We rent aerial-photography gear to film crews and surveyors, who fly it hard and bring it back the same evening. We want our own eight-rotor camera drone, supplied without camera, transmitter or battery.

1. Volume is 300 a year. We aim to pay about 1,800 euros each.
2. It carries 2.5 kg. Our camera mounts are up to 100 mm wide and bolt up to four M3 threads on 110 x 92 mm. They need 14.8 V at 3 A from an XT30 socket, and at least 175 mm between mounting face and ground.
3. It flies on our four-cell packs: 14.8 V, 6.6 Ah, 130 x 82 x 28 mm, 660 g. Without a camera it hovers for 12 minutes on no more than 370 W. Crews change packs without tools.
4. Branches stock 10 inch propellers with a 6 mm bore and an 8 mm recess, 6.5 mm across flats. These must fit, and they may turn at up to 8,000 rpm.
5. If one rotor stops, the drone must hold its height with 2.5 kg aboard long enough to land.
6. It travels ready to fly, propellers on, in van bays 1,000 mm square and 400 mm high, with 25 mm free on each side.
7. Flying mass without camera stays under 3.2 kg, because one person lifts it in and out of the bay at arm's length.
8. Customers land badly. A level landing at 5 g with 2.5 kg aboard must leave no permanent damage.
9. Broken arms are our commonest repair. Our technicians must be able to change an arm and its motor with hand tools, without disturbing the flight electronics.
10. The pilot must be able to tell the front from a distance.
11. The flight board must use the 45 mm square M3 pattern of our spares.
12. It is used outdoors in dry weather only.

The designer's answer:

**Loads first**

I budget 2.6 kg for the aircraft with its pack. I size for 2.8 kg, because wiring always grows. With the camera that makes 5.3 kg, or 52 N, so each of eight rotors lifts 6.5 N in hover. A 5 g landing puts 5 x 52 / 4 = 65 N on each of four feet.

The lost rotor sets the thrust. Say a front rotor stops. Lift, roll, pitch and yaw must still balance, so its two neighbours and the two rotors out to the sides rise to about 9.6 N each. The rear one stays near 6.8 N and the two beside it slow down. I expect 13 N from a 10 inch propeller at 8,000 rpm, for 0.22 N m. That leaves a margin, but the 13 N is an estimate to be tested.

**Eight propellers in a square bay**

An even ring of eight is the obvious layout. The bay leaves 950 mm of usable width. The ring fits best with its arms turned 22.5 degrees off the bay's sides, and its radius can then be (475 - 127) / cos 22.5° = 377 mm. Neighbouring axes stand 288 mm apart, so the tips pass at 34 mm.

A square bay has corners, so I use them. Four long arms put rotors at 445 mm and point into the corners. Four short ones at 343 mm point at the sides. The width is 2 x (343 + 127) = 940 mm. Neighbouring axes are now 316 mm apart and the tips clear each other by 62 mm. Two arm lengths are a small price for that. In flight a long arm leads, and I anodise it red so that the pilot can find the front. Long-arm rotors turn clockwise and short-arm rotors anticlockwise, so the two groups balance in yaw.

**Arms that can take the landing**

The legs go on the short arms. On the long ones, a leg would stand straight ahead of the camera. A foot 354 mm out, on an arm held at the hub's edge at 88 mm, bends the arm with 65 x 0.266 = 17.3 N m. A 10 x 10 x 1 mm tube has a section modulus of 98 mm³ and sees 176 MPa. 6061-T6 yields near 240 MPa. An 8 mm tube with the same wall has 58 mm³ and would see 297 MPa, so it bends for good.

Carbon tube of the same section would save about 125 g of the 311 g in the eight tubes. The mass limit doesn't need that and the price aim argues against it, so the arms are sawn from aluminium tube, milled and anodised. A nylon plug with two turned sleeves backs up the screws at each end, and the same plug fits both ends of every arm.

The hub is two 2 mm FR4 plates of 176 mm, with the arms between them. With one plate, the landing moment would bend 2 mm laminate on its own. With two, the arm bears on both. Flat plates routed at a board shop need no tooling, which suits 300 a year and the price.

**Legs and the space below**

The camera needs 175 mm below its mounting face and the bay allows 400 mm in all. I put the arms' centre line at 262 mm. The mounting face then stands 199 mm up and the cover's crown at 334 mm.

Each leg is a lattice in glass-filled nylon: two chords 2.6 mm thick with a zigzag web, 13 mm deep at the arm and 9 mm at the foot. It is moulded flat, with the truss in the parting plane so that every window draws. Two clamps 40 mm apart hold it without drilling the arm. I estimate that a leg buckles near 90 N, close to where its arm yields. Rubber feet are glued on.

**Pack and camera**

On top, the pack would sit over the satellite receiver, so it hangs under the hub. The cage is a 3.2 mm FR4 roof and floor with four 33 mm posts between them. Printed nylon sides guide the pack with 1 mm each side. It slides in from the front, and a hook-and-loop strap closes on its front end. Strap and pack leave 1.8 mm under the roof, so the hanger bolts have flush heads. Four steel standoffs under the floor take the camera mount. They are 6 mm high, so the mount clears strap and screw heads.

**One rotor, eight times**

The propeller sits directly on the motor, as a gearbox would only add mass and wear. The torques per rotor are:

- hover without camera: about 0.06 N m
- hover with 2.5 kg: 0.11 N m
- one rotor lost: 9.6 / 13 x 0.22 = 0.16 N m
- full thrust: 0.22 N m

I buy a frameless 2311 motor kit of 770 rpm/V. At 12 A it gives 0.15 N m continuously, and at its 20 A peak 0.25 N m. Flight on seven rotors therefore exceeds the rating by 8%. That stays open: the windings' heat up to touchdown has to be worked out, and a stronger kit chosen if they can't take it.

We turn the base, cap, flux ring and shaft ourselves. Two 684 bearings sit in the base. Lift pulls the shaft up, and a clip and shim pass it to the lower bearing, which bears on a shoulder, so the retaining compound doesn't carry it. A wave washer squeezed by 0.6 mm at 5.4 N/mm preloads the pair with about 3 N. The bearings' shields are the only seals, which is enough for dry weather.

The adapter fits the stock propeller hub. Our own propellers are moulded in glass-filled nylon, one mould for each hand, and their bores are reamed afterwards.

**Current and signals**

Full throttle draws 8 x 20 = 160 A, so the pack plugs into a 180 A connector. A heavy-copper distribution board feeds eight speed controllers through tinned brass pins, which also carry them. Three AWG18 leads per motor run inside each arm. They enter and leave through slots in its side wall, where bending stress is least, and end at a plug under the controller.

The motor rail has no fuse, because a blown fuse drops the aircraft. Pulling the main plug isolates it. The camera feed does have a fuse.

The flight board sits on four gel mounts. With 4 x 0.13 N/mm sideways and 4 x 0.57 N/mm upright under 35 g, it rings at about 20 and 41 Hz, below the rotors' 68 Hz in hover.

**Building and mending**

Motors and arms are finished on the bench, leads drawn through. The arms then go between the plates, followed by the distribution board, controllers, flight boards and cover. Cage, legs and pack come next, and the propellers go on last.

To change an arm, the technician takes the camera and the pack off and frees the cage floor from below. The cage sides stay hanging on their leads, because the payload lead is only 78 mm long. The roof comes off with its hanger bolts. Then the motor plug, the arm's bolts and its rim screws come out. On a short arm the leg is unclamped too. The boards stay where they are.

**Check against the brief**

1. Price: not costed. Sawn tube arms, routed flat plates, one plug for all arm ends and printed cage sides serve it. A costed parts list, moulds included, is needed before release.
2. Payload: mounting pattern and supply met, with 199 mm to the ground. A 100 mm wide mount passes the power socket's holder by only 0.15 mm. Printed nylon varies by more, so the holder must move outward. Lifting 2.5 kg rests on the thrust estimate, to be tested.
3. Endurance: to be tested. 370 W for 12 minutes is 74 Wh of the pack's 98 Wh. Tool-free pack change: met, once each pack has been fitted with the matching plug.
4. Stock propellers: the fit is met for hubs 6 to 8 mm high. Peak torque could turn them slightly faster than 8,000 rpm, so the speed controllers must hold that limit, to be tested.
5. One rotor lost: 9.6 N needed against 13 N expected. Thrust and control to be tested. Four motors then run above their rating, so this isn't settled until their heating is known.
6. Van bay: met, 940 mm wide with 30 mm free each side, and 334 mm high.
7. Mass: 2.6 kg estimated, perhaps 2.8 kg with all wiring. To be weighed.
8. 5 g landing: the arm holds at 176 MPa against a yield of about 240 MPa. The leg, its clamps, the hub plates and the cage are to be drop-tested.
9. Arm change: met, though the cage must come down first.
10. Front marking: one red arm. How far away it still shows is to be tested, against a distance that the buyer has yet to give.
11. Flight board pattern: met, 45 mm.
12. Dry weather: met. Rain would reach the motors and boards.

The main weakness is flying time under load. The full 2.5 kg takes about 2.6 times the hover power, which leaves about five minutes. I have to ask the buyer whether that is enough. The compass also sits close to heavy currents, so I keep a socket free for a second one on a mast. Neither is in the model yet; the compass error at full throttle has to be measured to show whether they are needed.

design.py (build123d, millimetres) builds the pieces and their assembly, and ends with product, the parts list, where each made piece names the folder of its shop programs. Its other words: bodies: what moves as one, the first standing still; joins: how the copies of a body hold; joints: a tree, each at 0 in the pose drawn; order: each copy with the way it comes from, and how far; show: about six seconds of the product at work; in_place: wound, tied or threaded where it sits; yearly: how many are made in a year; spec: the ratings, loads, sizes and flows of such a product; drives: what moves each axis; tools: tool points with their payload; balances: it walks, flies, swims or balances; harnesses: wires and cables with their ends, holds and runs, cut to length; tolerances: datums, sizes and fits that matter, by piece. Part 1 of 2:

FILE: design.py
"""Flat octocopter with four long and four short arms. The red front arm lies along +x, the feet stand on z = 0."""
import math

from build123d import *


# ---------------------------------------------------------------- arms and hub
ARMS = 8
ARM_STEP = 360 / ARMS
LONG_R, SHORT_R = 445, 343  # rotor axes from the centre
ARM_Z = 262  # centre line of the arms
TUBE, TUBE_WALL = 10, 1
ARM_TIP = 21  # tube beyond the rotor axis
MOUNT_PITCH, CROSS_PITCH = 19, 16  # the M3 pairs of 28 mm class outrunners
M3_CLEAR, WASHER_T, CLINCH_HOLE = 3.2, 0.5, 4.2
HANGER_R = 45
BOLT_RS = (HANGER_R - MOUNT_PITCH, HANGER_R)  # the two bolts through each arm
ARM_ROOT_R = sum(BOLT_RS) / 2 - ARM_TIP  # both ends of a tube take the same plug
SLEEVE_D, SLEEVE_BORE, SLEEVE_H, SLEEVE_PRESS = 6, 3.5, 7.9, 0.1  # on each screw through a tube
END_PLUG_L, END_PLUG_W, END_PLUG_HEAD = 36, 7.8, 1  # carries two sleeves
GROMMET_L, GROMMET_W, GROMMET_WALL = 14, 6.5, 0.8  # slots for the phase leads, in the side wall where bending is least
GROMMET_LIP_L, GROMMET_LIP_WS = 18, (9.6, 7.8)  # outside and inside the tube
ENTRY_BACK = 36  # the leads enter the arm's side so far from the rotor axis
EXIT_R = 66  # they leave the same side between the plates
RELIEF_D, RELIEF_DEPTH = 8.4, 1.4  # under the motor's shaft and clip
PLATE_T = 2
THICK_T = 3.2  # cage roof, cage floor and receiver deck
HUB_D, HUB_BORE = 176, 26
RIM_R, RIM_PITCH = 82, 13.2  # a pair of screws flanks each arm, another stands between two arms
SPACER_D = 6
HUB_WINDOW = ((42, 11), (65, 19))  # radius and half width at both ends
UNDER_Z, ARM_TOP_Z = ARM_Z - TUBE / 2 - PLATE_T, ARM_Z + TUBE / 2
TOP_Z = ARM_TOP_Z + PLATE_T

# ---------------------------------------------------------------- motor; heights from the arm's top
MOTOR_D = 29
BASE_H, BASE_CHAMFER = 4.5, 2
VENT_R, VENT_D = 9.4, 4.5
LEAD_ANGLE, LEAD_SLOT, LEAD_Z, LEAD_R = 225, 5.5, 2.3, 18
BEARING_BORE, BEARING_D, BEARING_W = 4, 9, 4  # 684 ZZ
BALL_D, RACEWAY_D, BALL_PITCH_R = 1.6, 1.66, (BEARING_BORE + BEARING_D) / 4
BEARING_SEAT, SEAT_BAND = BEARING_D - 0.01, [-0.006, 0.003]  # 9 N6; retaining compound holds the ring when the base is hot
COLUMN_D, COLUMN_BORE, COLUMN_H, SHOULDER_D = 11, 7.8, 19.5, 12.4
BEARING_ZS = (0.2, COLUMN_H - BEARING_W)  # the clip stands out under the base, to go on from the side
STATOR_D, STATOR_Z, STATOR_H, TEETH = 23, 7.5, 11, 12
YOKE_R, SHOE_R, TOOTH_W, END_TURN = 6.7, 10.5, 2, 1.7
POLES, AIR_GAP, GLUE = 14, 0.3, 0.06
SHIM_D, SHIM_T = 5.6, 0.5
RING_Z, RING_BORE = 5.5, 26.4
WAVE_BORE, WAVE_H = 4.2, 0.7  # the three-turn wave washer as fitted: 1.3 free, 0.3 solid, so it takes up 0.25 either way
COLLAR_H = 0.8  # the shaft is pressed into the cap up to this collar
CAP_Z = COLUMN_H + WAVE_H + COLLAR_H
CAP_H, CAP_RIM, CAP_CONE, CAP_HUB_D = 7.5, 1, 3, 17
SPIGOT_H, SPIGOT_BORE, SPIGOT_PRESS = 2.5, 24, 0.03  # the press centres the flux ring and retaining compound holds it
MAGNET_H = 11.5
MAGNET_Z = CAP_Z - SPIGOT_H - MAGNET_H  # the magnets stop on the spigot, level with the stator's top, so their pull adds to the preload
CAP_VENTS, CAP_VENT_R, CAP_VENT_W, CAP_VENT_ARC = 6, 10.3, 2.6, 28
SHAFT_D, SHAFT_PRESS, SHAFT_Z, SHAFT_PILOT = BEARING_BORE, 0.02, -2.2, 1.5
JOURNAL_D = BEARING_BORE - 0.01  # h5: the inner rings slide on it with 0.002 to 0.015 of play, so that the wave washer preloads them
CLIP_GROOVE, CLIP_D, CLIP_T = 3.2, 7, 0.6  # DIN 6799
CLIP_Z = BEARING_ZS[0] - SHIM_T - CLIP_T
GROOVE_W = CLIP_T + 0.05
GRUB_Z, GRUB_L, NECK_D, NECK_L = 5.1, 6, 3.4, 3.2  # set screw in the cap, and the shaft's neck that it meets at any angle
ADAPTER_Z = CAP_Z + CAP_H
ADAPTER_FLANGE, ADAPTER_SCREW_R, ADAPTER_SCREWS, ADAPTER_COUNTERBORE = 1.5, 6.5, 3, 4.1
SEAT_D, SEAT_H = 19, 4  # carries the whole face of the propeller's hub
DRIVE_D, DRIVE_FLATS, DRIVE_H = 7.8, 6.3, 2.2  # drives the propeller by its flats
SHANK_D, SHANK_H, SHANK_LEAD = 5.98, 5.5, 0.5  # centres it
STUD_D, STUD_TOP, STUD_RELIEF_D, STUD_RELIEF_W = 5, 19.5, 3.9, 1.5
PILOT_D, PILOT_DEPTH = 4.05, 2

# ---------------------------------------------------------------- propeller, 10 x 5 inch slow-fly
PROP_HUB_D, PROP_HUB_H, PROP_WASHER_T = 15, 7, 1.2
PROP_BORE, PROP_BORE_LEAD = 6, 0.2  # H7; the 6 mm bore and 8 mm keyed recess of stock 10 inch propellers
PROP_RECESS_D, PROP_FLATS, PROP_RECESS_H = 8, 6.5, 2.5
PROP_Z = ADAPTER_Z + SEAT_H + PROP_HUB_H / 2
EDGE_LAND, CAMBER = 0.8, 0.055
# radius, chord, thickness, blade angle, height of the leading edge
BLADE = [(4, 9, 4, 0, 0), (14, 13, 3.6, 17, 1.1), (26, 21, 3, 26, 2), (40, 28, 2.6, 24, 2.2), (54, 32, 2.3, 20.5, 2.1), (68, 33, 2.1, 16.6, 2),
         (82, 32, 1.9, 13.8, 1.9), (96, 29, 1.7, 11.9, 1.8), (108, 24, 1.5, 10.6, 1.7), (117, 19, 1.3, 9.8, 1.6), (123, 13, 1.2, 9.3, 1.4),
         (127, 6, 1, 9, 1.1)]
BLADE_ANGLES = (110, 40, 110, 35, 110, 35, 30, 70)
DRAFT, SHUT_OFF_DRAFT = 0.6, 3

# ---------------------------------------------------------------- legs; heights from the arm's underside
LEG_R, FOOT_R = 219, 354
LEG_DEPTH, ANKLE_DEPTH, RUNG_DEPTH = 13, 9, 5  # across the truss: the chords at the arm and at the foot, and the web
CHORD_T, RUNG_T, RAIL_T = 2.6, 2, 3.8
LEG_TOP, LEG_ANKLE = (-22, 17), (-5, 2)  # edges of the truss from the clamps' and from the foot's centre
RUNGS, RUNG_FIRST, RUNG_PITCH, RUNG_ANGLES = 9, 21, 21.5, (55, 3)
TRUSS_H = RUNG_FIRST + RUNGS * RUNG_PITCH
CLAMP_PITCH, CLAMP_L, CLAMP_W, CLAMP_SCREW_PITCH = 40, 8, 27, 19
SADDLE_T, CLAMP_T, CLAMP_GAP, CLAMP_PLAY, MOULDED_HOLE = 4.5, 2.5, 0.5, 0.2, 3.3
FOOT_L, FOOT_W, FOOT_H, SOLE_T = 26, 15, 7, 2.5
TOE_L, TOE_H = 15, 3.5
LEG_Z = ARM_Z - TUBE / 2

# ---------------------------------------------------------------- battery cage
CAGE_L, CAGE_W = 134, 100
POST_X, POST_Y, POST_D, POST_H, POST_TAP, EAR_R = 63, 46, 6, 33, 7, 5
HANGER_D, HANGER_H = 8, 11
SINK_D = 6.72  # flush heads over the pack
ROOF_TOP_Z = UNDER_Z - HANGER_H
ROOF_Z = ROOF_TOP_Z - THICK_T
FLOOR_TOP_Z = ROOF_Z - POST_H
FLOOR_Z = FLOOR_TOP_Z - THICK_T
FLOOR_WINDOWS = (((11, 6), (39, 6), (39, 27)), ((2.5, 6), (29, 25), (2.5, 25)))  # one quarter
EDGE_Y, EDGE_SLOT_X, EDGE_SLOT_L, EDGE_SLOT_W, EDGE_HOLE_X = 44, 40, 18, 4, 24
PAYLOAD_X, PAYLOAD_H, PAYLOAD_TAP, PAYLOAD_STUD = 55, 6, 4.5, 8  # four standoffs hold a camera mount clear of the strap and the screw heads
ROOF_WAIST, ROOF_LUG = 74, 14
SIDE_L, SIDE_H, SIDE_T, SIDE_SCREW_PITCH = 118, 24, 2, 24
SIDE_BOSS, SIDE_BOSS_H, SIDE_RIB_X, SIDE_LEAD = 8, 14, 29, (4, 1.3)  # the guide face is tangent to the bosses, 1 ahead of the posts
INSERT_D, INSERT_L = 4, 6
SIDE_INSERT_XS = (-PAYLOAD_X, -SIDE_SCREW_PITCH / 2, SIDE_SCREW_PITCH / 2, PAYLOAD_X)
BATTERY = (130, 82, 28)
PAD, PAD_X = (16, 70, 2), 52
BATTERY_Z = FLOOR_TOP_Z + PAD[2]
STRAP_W, STRAP_T, STRAP_LAP = 12, 1.2, 30  # it closes on the pack's front end
PLUG_L, PLUG_T, PLUG_W, PLUG_NOSE = 22, 13, 26, 10  # each half of the 8 mm bullet connector
PLUG_PITCH, PLUG_SHROUD, PLUG_KEY = 13, 1.2, 2
SOCKET_COLLAR_X, SOCKET_COLLAR_L, SOCKET_COLLAR_T = -12, 4, 1  # from the mouth
CRADLE_X, CRADLE_L, CRADLE_WALL, CRADLE_PLAY, CRADLE_SCREW_PITCH = 46, 20, 3, 0.15, 12
BRACKET_H = 8  # the cage side's bracket roofs the cradle
BRACKET_Y = CAGE_W / 2 + CRADLE_WALL + PLUG_T + 3 * CRADLE_PLAY
BRACKET_Z = FLOOR_TOP_Z + SIDE_H - BRACKET_H
PLUG_AT = (58, PLUG_T / 2 + CRADLE_PLAY - BRACKET_Y, BRACKET_Z - CRADLE_PLAY - PLUG_W / 2)
OUTLET, OUTLET_Y = (10.2, 5.2, 6.5), 54  # the payload's XT30 socket, in the left bracket

# ---------------------------------------------------------------- boards and what carries them
BOARD_T = 1.6
STACK_PITCH = 45  # the usual 45 mm square of flight boards
TOWER_R = 34.5  # four columns of standoffs between the arms carry distribution board, deck and cover
BRASS_STANDOFF_H, TALL_STANDOFF_H, COVER_STANDOFF_H, STANDOFF_H, STANDOFF_STUD, STANDOFF_TAP = 8, 12, 30, 10, 6, 6.8
# The 35 g of flight and navigation board ring at 20 Hz sideways and 41 Hz upright; the rotors hover at 65 Hz and more.
DAMPER_D, DAMPER_H, DAMPER_WAIST_D, DAMPER_GEL_H, DAMPER_TAP = 8, 10, 6, 6, 3.5
POWER_D, LOBE_R, LOBE_W = 91, 56, 17.4
MAIN_ANGLE, MAIN_R, MAIN_PITCH, MAIN_HOLE = 244.5, 51, 9, 4.5  # pads of the battery leads
OUTLET_ANGLE, OUTLET_R, OUTLET_PITCH, OUTLET_HOLE = MAIN_ANGLE - 90, 53, 5, 1.3  # pads of the payload lead
ESC_INNER, ESC_OUTER, ESC_GAP = 35.2, 75.5, 1.5
ESC_POST_R, ESC_POST_D, ESC_POST_H = 71, 8, 16  # each post carries the outer corners of two controllers
PIN_R, PIN_PITCH, PIN_HOLE, PIN_D, PIN_BODY_D, PIN_END = 39.5, 19, 4.8, 4.6, 6, 2.2
PIN_H = ESC_POST_H - BRASS_STANDOFF_H - BOARD_T
BUS_R, BUS_PINS, BUS_PITCH, BUS_PIN, BUS_HOLE, BUS_SOCKET_H = 37.4, 5, 2, 0.5, 0.8, 4.3  # stock 2.0 pitch strips
BUS_HEADER_H, BUS_PIN_L = 1.5, 4  # the header's body stays clear of the socket, so that the controller seats on its power pins
PHASE_AT = (66, 19.6)  # middle pin of the motor's MR30 socket under each controller
FLIGHT_W, FLIGHT_CORNER, NAV_SOCKET_X = 53, 4, -2.5
DECK_W, DECK_WINDOW, DECK_EAR = 55, 34, 9
POWER_Z = TOP_Z + BRASS_STANDOFF_H
ESC_Z = TOP_Z + ESC_POST_H
DECK_Z = POWER_Z + BOARD_T + TALL_STANDOFF_H
FLIGHT_Z = DECK_Z + THICK_T + DAMPER_H
NAV_Z = FLIGHT_Z + BOARD_T + STANDOFF_H
COVER_Z = DECK_Z + THICK_T + COVER_STANDOFF_H
COVER_R, COVER_SKIRT, COVER_DRAFT, COVER_T, CROWN_R, CROWN_H = 42, 12, 5, 1, 26, 9  # plugs reach the flight board under the skirt
RECEIVER, RECEIVER_AT, RECEIVER_SOCKET_Y, TAPE_T = (30, 18, 7), (38, -46), -4.5, 1
RECEIVER_Z = DECK_Z + THICK_T + TAPE_T
AERIAL_ANGLE = -ARM_STEP / 2
HOLDER_BACK, HOLDER_FRONT, HOLDER_W, HOLDER_H = 6, 21, 11, 10  # from the rim screws
AERIAL_PITCH, AERIAL_Z, AERIAL_D, AERIAL_BEND = 4.4, 4, 1.4, 7
AERIAL_RISE = -4  # where the stems turn up
AERIAL_SLEEVE = (49, 85, 4, 2.6)  # from, to and the diameters there

ON_FLOOR = (Align.CENTER, Align.CENTER, Align.MIN)
HANGING = (Align.CENTER, Align.CENTER, Align.MAX)


def half_section(points):
    """The half section (r, z) of a turned piece."""
    with BuildSketch(Plane.XZ) as section:
        Polygon(*points, align=None)
    return section.sketch


def bush(outside, bore, height, edge=0.0):
    with BuildPart() as part:
        Cylinder(outside / 2, height, align=ON_FLOOR)
        if edge:
            chamfer(part.edges().filter_by(GeomType.CIRCLE), edge)
        Hole(bore / 2)
    return part.part


# ================================================================ frame
def arm(rotor_r):
    """A square tube along x from its root."""
    motor_x = rotor_r - ARM_ROOT_R
    with BuildPart() as part:
        with BuildSketch(Plane.YZ):
            Rectangle(TUBE, TUBE)
            Rectangle(TUBE - 2 * TUBE_WALL, TUBE - 2 * TUBE_WALL, mode=Mode.SUBTRACT)
        extrude(amount=motor_x + ARM_TIP)
        with Locations(*[(r - ARM_ROOT_R, 0) for r in BOLT_RS]):
            Hole(M3_CLEAR / 2)
        with Locations((motor_x, 0)), GridLocations(MOUNT_PITCH / 2, 0, 3, 1):
            Hole(M3_CLEAR / 2)
        with BuildSketch(Plane.XY.offset(TUBE / 2 - RELIEF_DEPTH)):
            with Locations((motor_x, 0)):
                Circle(RELIEF_D / 2)
        extrude(amount=TUBE, mode=Mode.SUBTRACT)
        with BuildSketch(Plane.XZ):
            with Locations((EXIT_R - ARM_ROOT_R, 0), (motor_x - ENTRY_BACK, 0)):
                SlotOverall(GROMMET_L, GROMMET_W)
        extrude(amount=TUBE, mode=Mode.SUBTRACT)
    return part.part


def make_long_arm():
    return arm(LONG_R)


def make_short_arm():
    return arm(SHORT_R)


def make_crush_sleeve():
    return bush(SLEEVE_D, SLEEVE_BORE, SLEEVE_H, 0.3)


def make_arm_plug():
    """Along x from the tube's end, on which its head stops with both sleeves in line with the holes."""
    with BuildPart() as part:
        with BuildSketch() as plan:
            Rectangle(END_PLUG_L, END_PLUG_W, align=(Align.MIN, Align.CENTER))
            chamfer(plan.vertices().group_by(Axis.X)[-1], 1.5)
        extrude(amount=END_PLUG_W / 2, taper=DRAFT)
        chamfer(part.edges().group_by(Axis.Z)[-1].sort_by(Axis.X)[-1], 0.8)
        with BuildSketch():
            Rectangle(END_PLUG_HEAD, TUBE, align=(Align.MAX, Align.CENTER))
        extrude(amount=TUBE / 2, taper=DRAFT)
        Box(END_PLUG_HEAD, END_PLUG_W - 1, END_PLUG_W / 2, align=ON_FLOOR)
        with BuildSketch():
            with Locations((ARM_TIP, 0)):
                RectangleRounded(MOUNT_PITCH - SLEEVE_D - 2.4, SHAFT_D + 1, 1)
            with Locations((4, 0)):
                RectangleRounded(6.4, SHAFT_D + 1, 1)
        extrude(amount=TUBE / 2, taper=-DRAFT, mode=Mode.SUBTRACT)
        with Locations((ARM_TIP, 0, END_PLUG_W / 2)):
            Box(RELIEF_D, TUBE, 1.6, mode=Mode.SUBTRACT)  # clears the shaft's clip
            with GridLocations(MOUNT_PITCH, 0, 2, 1):
                Hole((SLEEVE_D - SLEEVE_PRESS) / 2)
        mirror(about=Plane.XY)
    return part.part


def make_rim_spacer():
    return bush(SPACER_D, M3_CLEAR, TUBE, 0.3)


def make_grommet():
    """Moulded to suit the tube, whose wall lies between y = 0 and TUBE_WALL; the lips are longest at the ends, where the leads bear."""
    outside, inside = GROMMET_LIP_WS
    with BuildPart() as part:
        for y, height, length, width in ((-GROMMET_WALL, GROMMET_WALL, GROMMET_LIP_L, outside), (0, TUBE_WALL, GROMMET_L, GROMMET_W),
                                         (TUBE_WALL, GROMMET_WALL, GROMMET_LIP_L, inside)):
            with BuildSketch(Plane.XZ.offset(-y)):
                SlotOverall(length, width)
                SlotOverall(GROMMET_L - 2 * GROMMET_WALL, GROMMET_W - 2 * GROMMET_WALL, mode=Mode.SUBTRACT)
            extrude(amount=-height)
    return part.part


def make_centre_plate():
    (inner, inner_half), (outer, outer_half) = HUB_WINDOW
    with BuildSketch() as window:
        Polygon((inner, -inner_half), (outer, -outer_half), (outer, outer_half), (inner, inner_half), align=None)
        fillet(window.vertices(), 4)
    with BuildPart() as part:
        with BuildSketch():
            Circle(HUB_D / 2)
            Circle(HUB_BORE / 2, mode=Mode.SUBTRACT)
            with PolarLocations(0, ARMS, ARM_STEP / 2):
                add(window.sketch, mode=Mode.SUBTRACT)
        extrude(amount=PLATE_T)
        for r in BOLT_RS:
            with PolarLocations(r, ARMS):
                Hole(CLINCH_HOLE / 2)
        for r in (TOWER_R, ESC_POST_R):
            with PolarLocations(r, ARMS, ARM_STEP / 2):
                Hole(M3_CLEAR / 2)
        with PolarLocations(RIM_R, 2 * ARMS), GridLocations(0, RIM_PITCH, 1, 2):
            Hole(M3_CLEAR / 2)
    return part.part


# ================================================================ legs
def leg_outline():
    """The truss in its own plane: x outward from the middle of the clamps, y up from the arm's underside."""
    foot_x, ankle_y = FOOT_R - LEG_R, SOLE_T + TOE_H - LEG_Z
    return [(LEG_TOP[0], 0), (foot_x + LEG_ANKLE[0], ankle_y), (foot_x + LEG_ANKLE[1], ankle_y), (LEG_TOP[1], 0)]


def leg_panel():
    """The field between the chords that the web spans."""
    with BuildSketch() as panel:
        Polygon(*leg_outline(), align=None)
        offset(amount=-CHORD_T, kind=Kind.INTERSECTION)
        with Locations((0, -RAIL_T)):
            Rectangle(2 * FOOT_R, TRUSS_H - RAIL_T, align=(Align.CENTER, Align.MAX), mode=Mode.INTERSECT)
        fillet(panel.vertices(), 0.8)
    return panel.sketch


def leg_windows():
    corners, panel = leg_outline(), leg_panel()
    top_x, ankle_x, drop = sum(LEG_TOP) / 2, (corners[1][0] + corners[2][0]) / 2, -corners[1][1]
    with BuildSketch() as windows:
        add(panel)
        for k in range(RUNGS):
            down = RUNG_FIRST + k * RUNG_PITCH
            with Locations((top_x + (ankle_x - top_x) * down / drop, -down)):
                Rectangle(CLAMP_PITCH, RUNG_T, rotation=RUNG_ANGLES[k % 2], mode=Mode.SUBTRACT)
        fillet([v for v in windows.vertices() if 2 - TRUSS_H < v.Y < -RAIL_T - 2], 0.8)
    return windows.sketch


def ankle_pocket():
    """Below the last window, a web joins the chords; a groove cores out the ankle."""
    foot_x, ankle_y = FOOT_R - LEG_R + sum(LEG_ANKLE) / 2, SOLE_T + TOE_H - LEG_Z
    with BuildSketch() as pocket:
        Polygon(*leg_outline(), align=None)
        offset(amount=-CHORD_T, kind=Kind.INTERSECTION)
        with Locations((0, -TRUSS_H - RUNG_T)):
            Rectangle(2 * FOOT_R, LEG_Z, align=(Align.CENTER, Align.MAX), mode=Mode.INTERSECT)
        SlotCenterPoint((0.95 * foot_x, 0.95 * ankle_y), (foot_x, ankle_y), CHORD_T)
    return pocket.sketch


def make_leg():
    """Drawn lying as it is moulded, parted at z = 0."""
    inner_top, inner_ankle, outer_ankle, outer_top = leg_outline()
    heel, toe, sole = FOOT_R - LEG_R - TOE_L / 2, FOOT_R - LEG_R + TOE_L / 2, SOLE_T - LEG_Z
    panel, windows, pocket = leg_panel(), leg_windows(), Pos(0, 0, CHORD_T / 2) * ankle_pocket()
    with BuildPart() as over_web:
        extrude(panel, amount=LEG_DEPTH / 2, taper=-DRAFT)
        split(bisect_by=Plane.XY.offset(RUNG_DEPTH / 2))
    with BuildPart() as part:
        with BuildSketch():
            Polygon((inner_top[0], 1), inner_top, inner_ankle, (heel, sole + TOE_H), (heel, sole), (toe, sole), (toe, sole + TOE_H),
                    outer_ankle, outer_top, (outer_top[0], 1), align=None)
        extrude(amount=LEG_DEPTH / 2, taper=DRAFT)
        extrude(windows, amount=LEG_DEPTH / 2, taper=-DRAFT, mode=Mode.SUBTRACT)
        add(over_web.part, mode=Mode.SUBTRACT)
        extrude(pocket, amount=LEG_DEPTH / 2, taper=-DRAFT, mode=Mode.SUBTRACT)
        split(bisect_by=Plane((0, 1, LEG_DEPTH / 2), z_dir=(0, (ANKLE_DEPTH - LEG_DEPTH) / 2, LEG_Z + 1 - FOOT_H)), keep=Keep.BOTTOM)
        with BuildSketch():
            with GridLocations(CLAMP_PITCH, 0, 2, 1):
                Rectangle(CLAMP_L, 2 * SADDLE_T)
        extrude(amount=CLAMP_W / 2, taper=DRAFT)
        fillet(part.edges().group_by(Axis.Z)[-1].filter_by(Axis.Y), 3)
        mirror(about=Plane.XY)
        split(bisect_by=Plane.XZ, keep=Keep.TOP)
        with BuildSketch(Plane.XZ):
            with GridLocations(CLAMP_PITCH, CLAMP_SCREW_PITCH, 2, 2):
                Circle(MOULDED_HOLE / 2)
        extrude(amount=SADDLE_T, mode=Mode.SUBTRACT)
    return part.part


def make_leg_clamp():
    """Straddles the tube, whose underside is z = 0; its ears stop short of the leg, so that the screws squeeze the tube."""
    with BuildPart() as part:
        with BuildSketch(Plane.XY.offset(CLAMP_GAP)):
            SlotOverall(CLAMP_W, CLAMP_L, rotation=90)
        extrude(amount=TUBE + CLAMP_T - CLAMP_GAP, taper=SHUT_OFF_DRAFT)
        fillet(part.edges().group_by(Axis.Z)[-1], 0.5)
        with BuildSketch(Plane.YZ):
            Trapezoid(TUBE + 2 * CLAMP_PLAY, TUBE, 90 - DRAFT, align=(Align.CENTER, Align.MIN))
        extrude(amount=CLAMP_L, both=True, mode=Mode.SUBTRACT)
        with BuildSketch():
            with GridLocations(0, CLAMP_SCREW_PITCH, 1, 2):
                Circle(MOULDED_HOLE / 2 + 0.15)
        extrude(amount=TUBE + CLAMP_T, taper=DRAFT, mode=Mode.SUBTRACT)
    return part.part


def make_foot():
    with BuildPart() as part:
        with BuildSketch():
            SlotOverall(FOOT_L, FOOT_W)
        extrude(amount=FOOT_H)
        fillet(part.edges().group_by(Axis.Z)[0], SOLE_T)
        with Locations((0, 0, SOLE_T)):
            Box(TOE_L, ANKLE_DEPTH, FOOT_H, align=ON_FLOOR, mode=Mode.SUBTRACT)
    return part.part


# ================================================================ motor and propeller
def make_motor_base():
    rim, seat, column = MOTOR_D / 2, BEARING_SEAT / 2, COLUMN_D / 2
    lower, upper = BEARING_ZS[0] + BEARING_W, BEARING_ZS[1]
    section = half_section([
        (seat + 0.3, 0), (rim - BASE_CHAMFER, 0), (rim, BASE_CHAMFER), (rim, BASE_H), (SHOULDER_D / 2, BASE_H), (SHOULDER_D / 2, STATOR_Z),
        (column, STATOR_Z), (column, COLUMN_H - 0.3), (column - 0.3, COLUMN_H), (seat + 0.3, COLUMN_H), (seat, COLUMN_H - 0.3), (seat, upper),
        (COLUMN_BORE / 2, upper), (COLUMN_BORE / 2, lower), (seat, lower), (seat, 0.3)])
    with BuildPart() as part:
        revolve(section, Axis.Z)
        with GridLocations(MOUNT_PITCH, 0, 2, 1):
            Hole(3 / 2)
        with GridLocations(0, CROSS_PITCH, 1, 2):
            Hole(3 / 2)
        with PolarLocations(VENT_R, 4, LEAD_ANGLE):
            Hole(VENT_D / 2)
        with BuildSketch():
            with PolarLocations(VENT_R + LEAD_SLOT, 1, LEAD_ANGLE):
                SlotCenterToCenter(2 * LEAD_SLOT, LEAD_SLOT)
        extrude(amount=BASE_H, mode=Mode.SUBTRACT)
    return part.part


def make_stator():
    with BuildPart() as part:
        with BuildSketch():
            Circle(STATOR_D / 2)
            Circle(SHOE_R, mode=Mode.SUBTRACT)
            with PolarLocations(SHOE_R, TEETH, 180 / TEETH):
                Rectangle(3, 1.4, mode=Mode.SUBTRACT)
            with PolarLocations((YOKE_R + SHOE_R) / 2, TEETH):
                Rectangle(SHOE_R - YOKE_R + 1, TOOTH_W)
            Circle(YOKE_R)
        extrude(amount=STATOR_H)
        with Locations(Plane.YX):
            CounterSinkHole((COLUMN_D + GLUE) / 2, COLUMN_D / 2 + 0.3, counter_sink_angle=90)
    return part.part


def make_winding():
    """Twelve coils and the ring of wires that joins them."""
    with BuildPart() as coil:
        for r, width in ((YOKE_R + 0.1, 3.4), (SHOE_R - 0.5, 5.1)):
            with BuildSketch(Plane.YZ.offset(r)):
                with Locations((0, STATOR_H / 2)):
                    RectangleRounded(width, STATOR_H + 2 * END_TURN, 1.5)
        loft()
        Box(STATOR_D, TOOTH_W, STATOR_H, align=ON_FLOOR, mode=Mode.SUBTRACT)
    with BuildPart() as part:
        with BuildSketch(Plane.XY.offset(-END_TURN - 0.3)):
            Circle(YOKE_R + 2.4)
            Circle(YOKE_R + 0.6, mode=Mode.SUBTRACT)
        extrude(amount=1)
        with PolarLocations(0, TEETH):
            add(coil.part)
    return part.part


def make_lead_sleeve():
    """Heat-shrink over the winding's three ends, along x."""
    with BuildPart() as part:
        with BuildSketch(Plane.YZ.offset(YOKE_R + 1.8)):
            with Locations((0, LEAD_Z)):
                RectangleRounded(LEAD_SLOT - 0.7, 4.2, 2)
        extrude(amount=LEAD_R - YOKE_R - 1.8)
        with Locations((YOKE_R + 2.8, 0, LEAD_Z)):
            Box(2, 3, STATOR_Z - END_TURN - 0.3 - LEAD_Z, align=ON_FLOOR)
    return part.part


def make_magnet_ring():
    # Fourteen separate arc magnets, drawn joined by a thin ring
    with BuildPart() as part:
        Cylinder((RING_BORE - GLUE) / 2, MAGNET_H, align=ON_FLOOR)
        Hole(STATOR_D / 2 + AIR_GAP)
        with PolarLocations(RING_BORE / 2, POLES):
            Box(5, 1, STATOR_H, align=ON_FLOOR, mode=Mode.SUBTRACT)
    return part.part


def make_flux_ring():
    with BuildPart() as part:
        Cylinder(MOTOR_D / 2, CAP_Z - RING_Z, align=ON_FLOOR)
        Hole(RING_BORE / 2)
        chamfer(part.edges().group_by(Axis.Z)[-1].sort_by(SortBy.RADIUS)[0], 0.3)
    return part.part


def make_bell_cap():
    """z = 0 is the shoulder that the flux ring stops on."""
    rim, spigot, hub, bore = MOTOR_D / 2, (RING_BORE + SPIGOT_PRESS) / 2, CAP_HUB_D / 2, (SHAFT_D - SHAFT_PRESS) / 2
    section = half_section([
        (bore + 0.3, 0), (SPIGOT_BORE / 2, 0), (SPIGOT_BORE / 2, -SPIGOT_H), (spigot - 0.3, -SPIGOT_H), (spigot, 0.3 - SPIGOT_H), (spigot, 0), (rim, 0),
        (rim, CAP_RIM), (hub, CAP_CONE), (hub, CAP_H), (bore, CAP_H), (bore, 0.3)])
    with BuildPart() as part:
        revolve(section, Axis.Z)
        with BuildSketch():
            with BuildLine(mode=Mode.PRIVATE):
                vent = CenterArc((0, 0), CAP_VENT_R, -CAP_VENT_ARC / 2, CAP_VENT_ARC)
            with PolarLocations(0, CAP_VENTS, 180 / CAP_VENTS):
                SlotArc(vent, CAP_VENT_W)
        extrude(amount=CAP_CONE, mode=Mode.SUBTRACT)
        with PolarLocations(ADAPTER_SCREW_R, ADAPTER_SCREWS, 180):
            Hole(2 / 2)
        with Locations(Plane.YZ * Pos(0, GRUB_Z)):
            Cylinder(3 / 2, hub, align=ON_FLOOR, mode=Mode.SUBTRACT)
    return part.part


def make_motor_shaft():
    """Heights as in the motor. The collar and the clip's groove, which set the room for the bearings, are cut in one chucking."""
    r, top, groove, collar, neck = SHAFT_D / 2, ADAPTER_Z + SHAFT_PILOT, CLIP_GROOVE / 2, SHIM_D / 2, NECK_D / 2
    journal, neck_z = JOURNAL_D / 2, CAP_Z + GRUB_Z - NECK_L / 2
    section = half_section([
        (0, SHAFT_Z), (journal - 0.3, SHAFT_Z), (journal, SHAFT_Z + 0.3), (journal, CLIP_Z), (groove, CLIP_Z), (groove, CLIP_Z + GROOVE_W),
        (journal, CLIP_Z + GROOVE_W), (journal, CAP_Z - COLLAR_H), (collar, CAP_Z - COLLAR_H), (collar, CAP_Z), (r, CAP_Z), (r, neck_z), (neck, neck_z),
        (neck, neck_z + NECK_L), (r, neck_z + NECK_L), (r, top - 0.3), (r - 0.3, top), (0, top)])
    with BuildPart() as part:
        revolve(section, Axis.Z)
    return part.part


def make_propeller_adapter():
    drive_top, shank_top, shank, stud = SEAT_H + DRIVE_H, SEAT_H + SHANK_H, SHANK_D / 2, STUD_D / 2
    section = half_section([
        (0, PILOT_DEPTH), (PILOT_D / 2, PILOT_DEPTH), (PILOT_D / 2, 0), (SEAT_D / 2, 0), (SEAT_D / 2, SEAT_H), (DRIVE_D / 2, SEAT_H),
        (DRIVE_D / 2, drive_top - SHANK_LEAD), (DRIVE_D / 2 - SHANK_LEAD, drive_top), (shank, drive_top), (shank, shank_top - SHANK_LEAD),
        (shank - SHANK_LEAD, shank_top), (STUD_RELIEF_D / 2, shank_top), (STUD_RELIEF_D / 2, shank_top + STUD_RELIEF_W),
        (stud, shank_top + STUD_RELIEF_W), (stud, STUD_TOP - 0.6), (stud - 0.6, STUD_TOP), (0, STUD_TOP)])
    with BuildPart() as part:
        revolve(section, Axis.Z)
        with Locations((0, 0, SEAT_H)), GridLocations(DRIVE_FLATS + 2, 0, 2, 1):
            Box(2, DRIVE_D, DRIVE_H, align=ON_FLOOR, mode=Mode.SUBTRACT)
        with Locations((0, 0, SEAT_H)), PolarLocations(ADAPTER_SCREW_R, ADAPTER_SCREWS, 180):
            CounterBoreHole(2.2 / 2, ADAPTER_COUNTERBORE / 2, SEAT_H - ADAPTER_FLANGE)
    return part.part


def blade_section(radius, chord, thickness, angle, nose):
    """A cambered aerofoil with its leading edge toward +y, and a land at each edge for the mould to part on."""
    width, drop = chord * math.cos(math.radians(angle)), chord * math.sin(math.radians(angle))
    camber = CAMBER * chord if angle else 0
    upper, lower = [], []
    for u, share in ((0, 0), (0.06, 0.5), (0.18, 0.88), (0.35, 1), (0.55, 0.86), (0.78, 0.5), (1, 0)):
        y, z = width * (0.45 - u), nose - drop * u + 4 * camber * u * (1 - u)
        half = (EDGE_LAND + (thickness - EDGE_LAND) * share) / 2
        upper.append((y, z + half))
        lower.append((y, z - half))
    with BuildSketch(Plane.YZ.offset(radius)) as section:
        with BuildLine():
            for side in (upper, lower):
                add(Edge.make_spline([Vector(p) for p in side], parameters=list(range(len(side)))))
            Line(upper[0], lower[0])
            Line(upper[-1], lower[-1])
        make_face()
    return section.sketch


def blade():
    sections = [blade_section(*row) for row in BLADE]
    with BuildPart() as part:
        loft(sections)
    return part.part


def propeller_blank():
    """As moulded: the keyed recess and both lead-ins, but no bore yet."""
    one = blade()
    with BuildPart() as part:
        with BuildSketch():
            Circle(PROP_HUB_D / 2)
        extrude(amount=PROP_HUB_H / 2, both=True, taper=2)
        with PolarLocations(0, 2):
            add(one)
        with BuildSketch(Plane.XY.offset(-PROP_HUB_H / 2)):
            Circle(PROP_RECESS_D / 2)
            Rectangle(PROP_FLATS, PROP_HUB_D, mode=Mode.INTERSECT)
        extrude(amount=PROP_RECESS_H, mode=Mode.SUBTRACT)
        chamfer(part.faces().filter_by(Plane.XY).sort_by(Axis.Z)[0].inner_wires()[0].edges(), 0.3)
        with Locations((0, 0, PROP_RECESS_H - PROP_HUB_H / 2)):
            Cone(PROP_BORE / 2 + PROP_BORE_LEAD, PROP_BORE / 2, PROP_BORE_LEAD, align=ON_FLOOR, mode=Mode.SUBTRACT)
    return part.part


def make_propeller_ccw():
    blank = propeller_blank()
    with BuildPart() as part:
        add(blank)
        Hole(PROP_BORE / 2)
    return part.part


def make_propeller_cw():
    other_hand = make_propeller_ccw()
    with BuildPart() as part:
        mirror(other_hand, about=Plane.XZ)
    return part.part


# ================================================================ battery cage
def make_cage_floor():
    with BuildSketch() as windows:
        for corners in FLOOR_WINDOWS:
            Polygon(*corners, align=None)
        fillet(windows.vertices(), 1.6)
        mirror(about=Plane.XZ)
        mirror(about=Plane.YZ)
    with BuildPart() as part:
        with BuildSketch() as plate:
            Rectangle(CAGE_L, CAGE_W)
            with GridLocations(2 * POST_X, 2 * POST_Y, 2, 2):
                RectangleRounded(2 * EAR_R, 2 * EAR_R, 3)
            with GridLocations(BATTERY[0] + 8, 0, 2, 1):
                RectangleRounded(8, STRAP_W + 5, 2, mode=Mode.SUBTRACT)  # guides the strap
            roots = [v for v in plate.vertices() if abs(v.Y) > EDGE_Y - EAR_R and (math.isclose(abs(v.X), CAGE_L / 2) or math.isclose(abs(v.Y), CAGE_W / 2))]
            fillet(roots, 2)
            add(windows.sketch, mode=Mode.SUBTRACT)
            with GridLocations(2 * EDGE_SLOT_X, 2 * EDGE_Y, 2, 2):
                SlotOverall(EDGE_SLOT_L, EDGE_SLOT_W, mode=Mode.SUBTRACT)
        extrude(amount=THICK_T)
        for x, y in ((POST_X, POST_Y), (SIDE_SCREW_PITCH / 2, POST_Y), (PAYLOAD_X, POST_Y), (EDGE_HOLE_X, EDGE_Y)):
            with GridLocations(2 * x, 2 * y, 2, 2):
                Hole(M3_CLEAR / 2)
    return part.part


def make_cage_roof():
    """Drawn underside up. It is waisted, so that the main leads pass beside it."""
    with BuildPart() as part:
        with BuildSketch() as plate:
            Rectangle(2 * POST_X, ROOF_WAIST)
            Rectangle(ROOF_LUG, 2 * (POST_Y + EAR_R))
            with GridLocations(2 * POST_X, 0, 2, 1):
                Rectangle(2 * EAR_R, 2 * (POST_Y + EAR_R))
            fillet(plate.vertices(), 4)
            with GridLocations(50, 34, 2, 2):
                RectangleRounded(32, 20, 5, mode=Mode.SUBTRACT)
        extrude(amount=THICK_T)
        with GridLocations(2 * POST_X, 2 * POST_Y, 2, 2):
            Hole(M3_CLEAR / 2)
        with Locations((0, 0, THICK_T)), PolarLocations(HANGER_R, 4):
            CounterSinkHole(M3_CLEAR / 2, SINK_D / 2, counter_sink_angle=90)
    return part.part


def make_cage_side():
    """The pack's smooth guide. It stands on z = 0 with its screws on y = 0; bosses, tie bridge and the sockets' bracket lie outside, toward -y."""
    face, reach, (lead_l, lead_w) = SIDE_BOSS / 2, POST_Y - BRACKET_Y, SIDE_LEAD
    from_face = (Align.CENTER, Align.MAX)
    with BuildPart() as part:
        with BuildSketch():
            for x, length, width in ((0, SIDE_L, SIDE_T), (SIDE_RIB_X, 4, SIDE_BOSS), (PAYLOAD_X, SIDE_BOSS, SIDE_BOSS)):
                with Locations((x, face)):
                    Rectangle(length, width, align=from_face)
        extrude(amount=SIDE_H)
        with BuildSketch():
            with Locations(*[(x, 0) for x in SIDE_INSERT_XS]):
                Circle(SIDE_BOSS / 2)
                Rectangle(SIDE_BOSS, face, align=(Align.CENTER, Align.MIN))
        extrude(amount=SIDE_BOSS_H)
        with Locations((0, 1.5 - face, SIDE_BOSS_H)):
            Box(SIDE_SCREW_PITCH, 3, SIDE_BOSS, align=HANGING)  # the leads' tie goes round this bridge
        with BuildSketch(Plane.XY.offset(SIDE_H)):
            Polygon((SIDE_RIB_X, face), (SIDE_RIB_X, -face), (CRADLE_X - CRADLE_L / 2, reach), (CRADLE_X + CRADLE_L / 2, reach),
                    (CRADLE_X + CRADLE_L / 2, face), align=None)
        extrude(amount=-BRACKET_H)
        with BuildSketch():
            Polygon((SIDE_L / 2 - lead_l, face), (SIDE_L / 2, face - lead_w), (SIDE_L / 2, face), align=None)
            mirror(about=Plane.YZ)
        extrude(amount=SIDE_H, both=True, mode=Mode.SUBTRACT)
        with Locations((CRADLE_X, POST_Y - OUTLET_Y, SIDE_H - BRACKET_H)):
            Box(OUTLET[0] + 2 * CRADLE_PLAY, OUTLET[1] + 2 * CRADLE_PLAY, OUTLET[2], align=ON_FLOOR, mode=Mode.SUBTRACT)
            Box(OUTLET[0] - 1.4, OUTLET[1] - 1.4, BRACKET_H, align=ON_FLOOR, mode=Mode.SUBTRACT)
        with Locations(*[(x, 0) for x in SIDE_INSERT_XS]):
            Hole(INSERT_D / 2, INSERT_L + 1.5)
        with Locations(Pos(CRADLE_X, reach, SIDE_H - BRACKET_H / 2) * Rot(90, 0, 0)), GridLocations(CRADLE_SCREW_PITCH, 0, 2, 1):
            Hole(INSERT_D / 2, INSERT_L + 1.5)
    return part.part


def make_socket_cradle():
    """About the mouth of the power socket. The socket drops in from above, and its collar stops both ways in the groove."""
    x, half, top = CRADLE_X - PLUG_AT[0], PLUG_T / 2 + CRADLE_PLAY, BRACKET_Z - PLUG_AT[2]
    outer, seat = half + CRADLE_WALL, -PLUG_W / 2
    with BuildPart() as part:
        with BuildSketch(Plane.YZ.offset(x)) as section:
            Polygon((-outer, top + BRACKET_H), (-outer, seat - CRADLE_WALL), (outer, seat - CRADLE_WALL), (outer, top - 0.3), (half, top - 0.3),
                    (half, seat), (-half, seat), (-half, top + BRACKET_H), align=None)
            fillet(section.vertices().group_by(Axis.Y)[0], 2)
        extrude(amount=CRADLE_L / 2, both=True)
        with Locations((SOCKET_COLLAR_X, 0, seat - SOCKET_COLLAR_T - CRADLE_PLAY)):
            Box(SOCKET_COLLAR_L + 2 * CRADLE_PLAY, 2 * (half + SOCKET_COLLAR_T), 2 * PLUG_W, align=ON_FLOOR, mode=Mode.SUBTRACT)
        with Locations(Pos(x, -outer, top + BRACKET_H / 2) * Rot(90, 0, 0)), GridLocations(CRADLE_SCREW_PITCH, 0, 2, 1):
            Hole(MOULDED_HOLE / 2)
    return part.part


def make_cage_post():
    with BuildPart() as part:
        Cylinder(POST_D / 2, POST_H, align=ON_FLOOR)
        chamfer(part.edges().filter_by(GeomType.CIRCLE), 0.3)
        with Locations((0, 0, 0), (0, 0, POST_H)):
            Hole(3 / 2, POST_TAP)
            Hole(2.5 / 2, POST_TAP + 2)
    return part.part


def make_cage_hanger():
    return bush(HANGER_D, M3_CLEAR, HANGER_H, 0.3)


def make_battery_pad():
    with BuildPart() as part:
        with BuildSketch():
            RectangleRounded(PAD[0], PAD[1], 3)
        extrude(amount=PAD[2])
    return part.part


def make_battery():
    with BuildPart() as part:
        Box(*BATTERY, align=ON_FLOOR)
        fillet(part.edges(), 3)
        with Locations((BATTERY[0] / 2, 24, BATTERY[2] / 2)):
            Box(6, 14.8, 5.7)  # JST XH 5 balance plug
    return part.part


def make_battery_strap():
    """Round the pack and the floor, whose underside is z = 0."""
    height = BATTERY_Z + BATTERY[2] - FLOOR_Z
    with BuildPart() as part:
        with BuildSketch(Plane.XZ):
            with Locations((0, height / 2)):
                RectangleRounded(BATTERY[0] + 2 * STRAP_T, height + 2 * STRAP_T, STRAP_T)
                Rectangle(BATTERY[0], height, mode=Mode.SUBTRACT)
        extrude(amount=STRAP_W / 2, both=True)
        with Locations((BATTERY[0] / 2 + 1.5 * STRAP_T, 0, height / 2)):
            Box(STRAP_T, STRAP_W, STRAP_LAP)
    return part.part


def plug_section(inset=0.0):
    """The main connector's outline across x; two cut corners key it."""
    with BuildSketch(Plane.YZ) as section:
        Rectangle(PLUG_T - 2 * inset, PLUG_W - 2 * inset)
        chamfer(section.vertices().group_by(Axis.Y)[-1], PLUG_KEY)
    return section.sketch


def make_power_socket():
    """The aircraft's half of the main connector; its mouth is at x = 0."""
    body, mouth = plug_section(), plug_section(PLUG_SHROUD)
    with BuildPart() as part:
        extrude(body, amount=-PLUG_L)
        with Locations((SOCKET_COLLAR_X, 0, -SOCKET_COLLAR_T / 2)):
            Box(SOCKET_COLLAR_L, PLUG_T + 2 * SOCKET_COLLAR_T, PLUG_W + SOCKET_COLLAR_T)
        extrude(mouth, amount=-PLUG_NOSE, mode=Mode.SUBTRACT)
    return part.part


def make_battery_plug():
    body, nose = plug_section(), plug_section(PLUG_SHROUD)
    with BuildPart() as part:
        extrude(body, amount=PLUG_L)
        extrude(nose, amount=-PLUG_NOSE)
        chamfer(part.faces().sort_by(Axis.X)[0].edges(), 0.8)
    return part.part


def make_payload_socket():
    # XT30, mouth down; its contacts are left out
    with BuildPart() as part:
        Box(*OUTLET, align=ON_FLOOR)
        with GridLocations(OUTLET_PITCH, 0, 2, 1):
            Hole(2 / 2, OUTLET[2] - 1)
    return part.part


# ================================================================ boards, receiver and cover
def make_distribution_board():
    """Two lobes reach out between the controllers' capacitors, over the hub's windows."""
    with BuildPart() as part:
        with BuildSketch() as outline:
            Circle(POWER_D / 2)
            for angle in (MAIN_ANGLE, OUTLET_ANGLE):
                with PolarLocations(LOBE_R / 2, 1, angle):
                    Rectangle(LOBE_R, LOBE_W)
            fillet([v for v in outline.vertices() if v.X < 0 and math.hypot(v.X, v.Y) < LOBE_R], 6)
            fillet([v for v in outline.vertices() if math.hypot(v.X, v.Y) > LOBE_R], 2)
        extrude(amount=BOARD_T)
        with PolarLocations(TOWER_R, 4, ARM_STEP / 2):
            Hole(M3_CLEAR / 2)
        for r, places, angle, pitch, count, hole in ((PIN_R, ARMS, 0, PIN_PITCH, 2, PIN_HOLE), (BUS_R, ARMS, 0, BUS_PITCH, BUS_PINS, BUS_HOLE),
                                                     (MAIN_R, 1, MAIN_ANGLE, MAIN_PITCH, 2, MAIN_HOLE), (OUTLET_R, 1, OUTLET_ANGLE, OUTLET_PITCH, 2, OUTLET_HOLE)):
            with PolarLocations(r, places, angle), GridLocations(0, pitch, 1, count):
                Hole(hole / 2)
    return part.part


def make_speed_controller():
    """One eighth of a ring about the origin."""
    slope, apex = math.tan(math.radians(ARM_STEP / 2)), ESC_GAP / 2 / math.sin(math.radians(ARM_STEP / 2))
    inner, outer = (ESC_INNER - apex) * slope, (HUB_D / 2 - apex) * slope
    with BuildPart() as part:
        with BuildSketch() as outline:
            Polygon((ESC_INNER, -inner), (HUB_D / 2, -outer), (HUB_D / 2, outer), (ESC_INNER, inner), align=None)
            Circle(ESC_OUTER, mode=Mode.INTERSECT)
            fillet([v for v in outline.vertices() if abs(v.Y) > 1], 2)
        extrude(amount=BOARD_T)
        with PolarLocations(ESC_POST_R, 2, -ARM_STEP / 2, 2 * ARM_STEP):
            Hole(3.6 / 2)
        for r, pitch, count, hole in ((PIN_R, PIN_PITCH, 2, M3_CLEAR), (BUS_R, BUS_PITCH, BUS_PINS, BUS_HOLE)):
            with Locations((r, 0)), GridLocations(0, pitch, 1, count):
                Hole(hole / 2)
    return part.part

def stack_board():
    with BuildPart() as part:
        with BuildSketch():
            RectangleRounded(FLIGHT_W, FLIGHT_W, FLIGHT_CORNER)
        extrude(amount=BOARD_T)
        with GridLocations(STACK_PITCH, STACK_PITCH, 2, 2):
            Hole(M3_CLEAR / 2)
    return part.part


def make_flight_board():
    return stack_board()


def make_navigation_board():
    return stack_board()


def make_controller_post():
    return bush(ESC_POST_D, 3, ESC_POST_H, 0.3)


def make_power_pin():
    """Soldered into the distribution board and tapped: a controller is screwed down on it."""
    with BuildPart() as part:
        Cylinder(PIN_BODY_D / 2, PIN_H, align=ON_FLOOR)
        Cylinder(PIN_D / 2, PIN_END, align=HANGING)
        chamfer(part.edges().group_by(Axis.Z)[0], 0.3)
        Hole(3 / 2)
    return part.part


def make_bus_header():
    """Under the controller; z = 0 is the distribution board's top."""
    with BuildPart() as part:
        with Locations((0, 0, PIN_H)):
            Box(BUS_PITCH, BUS_PINS * BUS_PITCH, BUS_HEADER_H, align=HANGING)
        with Locations((0, 0, PIN_H + PIN_END)), GridLocations(0, BUS_PITCH, 1, BUS_PINS):
            Box(BUS_PIN, BUS_PIN, PIN_END + BUS_HEADER_H + BUS_PIN_L, align=HANGING)
    return part.part


def make_bus_socket():
    with BuildPart() as part:
        Box(BUS_PITCH + 0.4, BUS_PINS * BUS_PITCH + 0.4, BUS_SOCKET_H, align=ON_FLOOR)
        with GridLocations(0, BUS_PITCH, 1, BUS_PINS):
            Box(BUS_PIN, BUS_PIN, PIN_END, align=HANGING)
            with Locations((0, 0, BUS_SOCKET_H)):
                CounterSinkHole(BUS_HOLE / 2, BUS_HOLE, BUS_SOCKET_H - 0.5, 90)
    return part.part


def make_receiver_deck():
    half, (x, y) = DECK_W / 2, RECEIVER_AT
    left, right, near, far = x - RECEIVER[0] / 2, x + RECEIVER[0] / 2, y - RECEIVER[1] / 2 + 3, y + RECEIVER[1] / 2
    with BuildPart() as part:
        with BuildSketch() as plate:
            Polygon((-half, half), (-half, -half), (left, -half), (left, near), (right, near), (right, far), (half, 14 - half), (half, half), align=None)
            with PolarLocations(TOWER_R - DECK_EAR / 2, 4, ARM_STEP / 2):
                Rectangle(2 * DECK_EAR, DECK_EAR)
            fillet(plate.vertices(), 2)
            RectangleRounded(DECK_WINDOW, DECK_WINDOW, 6, mode=Mode.SUBTRACT)
        extrude(amount=THICK_T)
        with GridLocations(STACK_PITCH, STACK_PITCH, 2, 2):
            Hole(M3_CLEAR / 2)
        with PolarLocations(TOWER_R, 4, ARM_STEP / 2):
            Hole(M3_CLEAR / 2)
    return part.part


def cover_form(wall=0.0, skirt=COVER_SKIRT):
    """The solid inside the cover, or with its wall; z = 0 is where it sits on its standoffs."""
    r = COVER_R + wall
    with BuildPart() as part:
        with BuildSketch(Plane.XZ) as section:
            with BuildLine():
                Polyline((0, CROWN_H + wall), (0, -skirt), (r + skirt * math.tan(math.radians(COVER_DRAFT)), -skirt), (r, wall), (CROWN_R + wall / 3, wall))
                TangentArc((0, CROWN_H + wall), (CROWN_R + wall / 3, wall), tangent=(1, 0))
            make_face()
            fillet([v for v in section.vertices() if math.isclose(v.X, r)], 4 + wall)
            fillet([v for v in section.vertices() if math.isclose(v.X, CROWN_R + wall / 3)], 4 - wall)
        revolve(axis=Axis.Z)
    return part.part


def make_cover():
    outside, inside = cover_form(COVER_T), cover_form()
    with BuildPart() as part:
        add(outside)
        add(inside, mode=Mode.SUBTRACT)
        with PolarLocations(TOWER_R, 4, ARM_STEP / 2):
            Hole(3.5 / 2)
    return part.part


def make_receiver():
    with BuildPart() as part:
        Box(*RECEIVER, align=ON_FLOOR)
        fillet(part.edges().filter_by(Axis.X), 2)
        with Locations((-RECEIVER[0] / 2, RECEIVER_SOCKET_Y, RECEIVER[2] / 2)):
            Box(6.4, 5.4, 4.6, mode=Mode.SUBTRACT)  # JST GH 3 socket
    return part.part


def make_receiver_tape():
    with BuildPart() as part:
        Box(RECEIVER[0] - 8, RECEIVER[1] - 6, TAPE_T, align=ON_FLOOR)
    return part.part


def make_aerial_holder():
    with BuildPart() as part:
        with BuildSketch() as plan:
            with Locations(((HOLDER_FRONT - HOLDER_BACK) / 2, 0)):
                Rectangle(HOLDER_FRONT + HOLDER_BACK, HOLDER_W)
            Rectangle(7, RIM_PITCH + 7)
            fillet(plan.vertices(), 1)
        extrude(amount=HOLDER_H)
        with GridLocations(0, RIM_PITCH, 1, 2):
            Hole(MOULDED_HOLE / 2)
        with Locations((0, 0, AERIAL_Z - AERIAL_D / 2)), GridLocations(0, AERIAL_PITCH, 1, 2):
            Box(3 * HOLDER_FRONT, AERIAL_D + 0.2, HOLDER_H, align=ON_FLOOR, mode=Mode.SUBTRACT)
    return part.part


def make_aerial_stem():
    with BuildPart() as part:
        with BuildLine(Plane.XZ):
            Line((AERIAL_SLEEVE[0], 0), (AERIAL_RISE + AERIAL_BEND, 0))
            TangentArc((AERIAL_RISE + AERIAL_BEND, 0), (AERIAL_RISE, AERIAL_BEND), tangent=(-1, 0))
        with BuildSketch(Plane.YZ.offset(AERIAL_SLEEVE[0])):
            Circle(AERIAL_D / 2)
        sweep()
    return part.part


def make_aerial_sleeve():
    start, end, root_d, tip_d = AERIAL_SLEEVE
    with BuildPart() as part:
        with Locations(Plane.YZ.offset(start)):
            Cone(root_d / 2, tip_d / 2, end - start, align=ON_FLOOR)
    return part.part


# ================================================================ standard parts
def hexagon(across_flats, z=0.0):
    with BuildSketch(Plane.XY.offset(z)) as sketch:
        RegularPolygon(across_flats / 2, 6, major_radius=False)
    return sketch.sketch


def make_button_screw(length):
    """ISO 7380 M3."""
    with BuildPart() as part:
        with BuildSketch(Plane.XZ):
            with BuildLine():
                Polyline((1.25, 1.65), (0, 1.65), (0, -length), (1.5, -length), (1.5, 0), (2.85, 0), (2.85, 0.25))
                RadiusArc((1.25, 1.65), (2.85, 0.25), 3.2)
            make_face()
        revolve(axis=Axis.Z)
        extrude(hexagon(2, 0.6), amount=2, mode=Mode.SUBTRACT)
    return part.part


def make_countersunk_screw():
    """ISO 10642 M3 x 30."""
    with BuildPart() as part:
        Cone(3 / 2, SINK_D / 2, (SINK_D - 3) / 2, align=HANGING)
        Cylinder(3 / 2, 30, align=HANGING)
        extrude(hexagon(2), amount=-1.1, mode=Mode.SUBTRACT)
    return part.part


def make_adapter_screw():
    """ISO 4762 M2 x 5."""
    with BuildPart() as part:
        Cylinder(3.8 / 2, 2, align=ON_FLOOR)
        Cylinder(2 / 2, 5, align=HANGING)
        extrude(hexagon(1.5, 0.9), amount=2, mode=Mode.SUBTRACT)
    return part.part


def make_set_screw():
    with BuildPart() as part:
        Cylinder(3 / 2, GRUB_L, align=HANGING)
        extrude(hexagon(1.5), amount=-1.2, mode=Mode.SUBTRACT)
    return part.part


def make_nut(thread, across_flats, height, collar=0.0):
    with BuildPart() as part:
        extrude(hexagon(across_flats), amount=height)
        if collar:
            Cylinder(across_flats / 2 - 0.2, height + collar, align=ON_FLOOR)
        Hole(thread / 2)
    return part.part


def make_bearing_outer_ring():
    # With its shields and its row of balls, which is drawn as one ring
    ring = bush(BEARING_D, 6, BEARING_W, 0.15)
    with BuildPart() as part:
        add(ring)
        with Locations((0, 0, BEARING_W / 2)):
            Torus(BALL_PITCH_R, BALL_D / 2)
    return part.part


def make_bearing_inner_ring():
    """It slides on the shaft; the balls in its deep groove keep it in the bearing."""
    ring = bush(SHIM_D, BEARING_BORE, BEARING_W)
    with BuildPart() as part:
        add(ring)
        with Locations((0, 0, BEARING_W / 2)):
            Torus(BALL_PITCH_R, RACEWAY_D / 2, mode=Mode.SUBTRACT)
    return part.part


def make_clip():
    """Open toward +x."""
    with BuildPart() as part:
        with BuildSketch():
            Circle(CLIP_D / 2)
            Circle(CLIP_GROOVE / 2, mode=Mode.SUBTRACT)
            Rectangle(CLIP_D, 2.7, align=(Align.MIN, Align.CENTER), mode=Mode.SUBTRACT)
        extrude(amount=CLIP_T)
    return part.part


def make_clinch_nut():
    with BuildPart() as part:
        Cylinder(6.3 / 2, 1.5, align=ON_FLOOR)
        Cylinder(CLINCH_HOLE / 2, 0.9, align=HANGING)
        Hole(3 / 2)
    return part.part


def make_insert():
    with BuildPart() as part:
        Cylinder(INSERT_D / 2, INSERT_L, align=HANGING)
        Hole(3 / 2)
    return part.part


def make_standoff(height, tap=STANDOFF_TAP, stud=STANDOFF_STUD):
    with BuildPart() as part:
        extrude(hexagon(5.5), amount=height)
        Cylinder(3 / 2, height + stud, align=ON_FLOOR)
        Hole(3 / 2, tap)
    return part.part


def make_damper():
    with BuildPart() as part:
        Cylinder(DAMPER_WAIST_D / 2, DAMPER_H, align=ON_FLOOR)
        with Locations((0, 0, 0), (0, 0, (DAMPER_H + DAMPER_GEL_H) / 2)):
            Cylinder(DAMPER_D / 2, (DAMPER_H - DAMPER_GEL_H) / 2, align=ON_FLOOR)
        Cylinder(3 / 2, DAMPER_H + STANDOFF_STUD, align=ON_FLOOR)
        Hole(3 / 2, DAMPER_TAP)
    return part.part


# ================================================================ places
# Arms and rotors are numbered clockwise from the front, seen from above; the odd ones are long and turn clockwise.
FLIP = Rot(180, 0, 0)
AZIMUTHS = [-k * ARM_STEP for k in range(ARMS)]
SPOKES = [Rot(0, 0, a) for a in AZIMUTHS]
DIAGONALS = SPOKES[1::2]
ROTOR_RS = [LONG_R, SHORT_R] * (ARMS // 2)
ROOTS = [s * Pos(ARM_ROOT_R, 0, ARM_Z) for s in SPOKES]
MOTORS = [s * Pos(r, 0, ARM_TOP_Z) for s, r in zip(SPOKES, ROTOR_RS)]
ROTORS = [m * Rot(0, 0, turn - a) for m, turn, a in zip(MOTORS, BLADE_ANGLES, AZIMUTHS)]
ARM_BOLTS = [s * Pos(r, 0, UNDER_Z) * FLIP for r, spokes in zip(BOLT_RS, (SPOKES, DIAGONALS)) for s in spokes]
STACK = [s * Pos(STACK_PITCH / math.sqrt(2), 0) for s in DIAGONALS]
TOWERS = list(PolarLocations(TOWER_R, 4, ARM_STEP / 2))
ESC_POSTS = list(PolarLocations(ESC_POST_R, ARMS, ARM_STEP / 2))
PINS = [s * Pos(PIN_R, side * PIN_PITCH / 2) for s in SPOKES for side in (-1, 1)]
HANGERS = [s * Pos(HANGER_R, 0) for s in SPOKES[::2]]
TIPS = [m * Pos(ARM_TIP, 0, -TUBE / 2) * Rot(0, 0, 180) for m in MOTORS]
ENTRIES = [m * Pos(-ENTRY_BACK, -TUBE / 2, -TUBE / 2) for m in MOTORS]
EXITS = [s * Pos(EXIT_R, -TUBE / 2, ARM_Z) for s in SPOKES]
BESIDE_ARMS = [s * Pos(RIM_R, side * RIM_PITCH / 2) for s in SPOKES for side in (-1, 1)]
BETWEEN_ARMS = [Rot(0, 0, AERIAL_ANGLE) * p for p in BESIDE_ARMS]
HOLDER_SCREWS, RIM_SCREWS = BETWEEN_ARMS[:2], BESIDE_ARMS + BETWEEN_ARMS[2:]
HOLDER = Rot(0, 0, AERIAL_ANGLE) * Pos(RIM_R, 0, TOP_Z)
AERIALS = [HOLDER * Pos(0, side * AERIAL_PITCH / 2, AERIAL_Z) for side in (-1, 1)]
CLAMPS = [s * Pos(LEG_R + side * CLAMP_PITCH / 2, 0, LEG_Z) for s in DIAGONALS for side in (-1, 1)]
CLAMP_SCREWS = [c * Pos(0, side * CLAMP_SCREW_PITCH / 2) for c in CLAMPS for side in (-1, 1)]
POSTS = [Pos(i * POST_X, j * POST_Y) for j in (-1, 1) for i in (-1, 1)]
SIDE_SCREWS = [Pos(i * SIDE_SCREW_PITCH / 2, j * POST_Y) for j in (-1, 1) for i in (-1, 1)]
PAYLOAD_SEATS = [Pos(i * PAYLOAD_X, j * POST_Y, FLOOR_Z - PAYLOAD_H) for j in (-1, 1) for i in (-1, 1)]
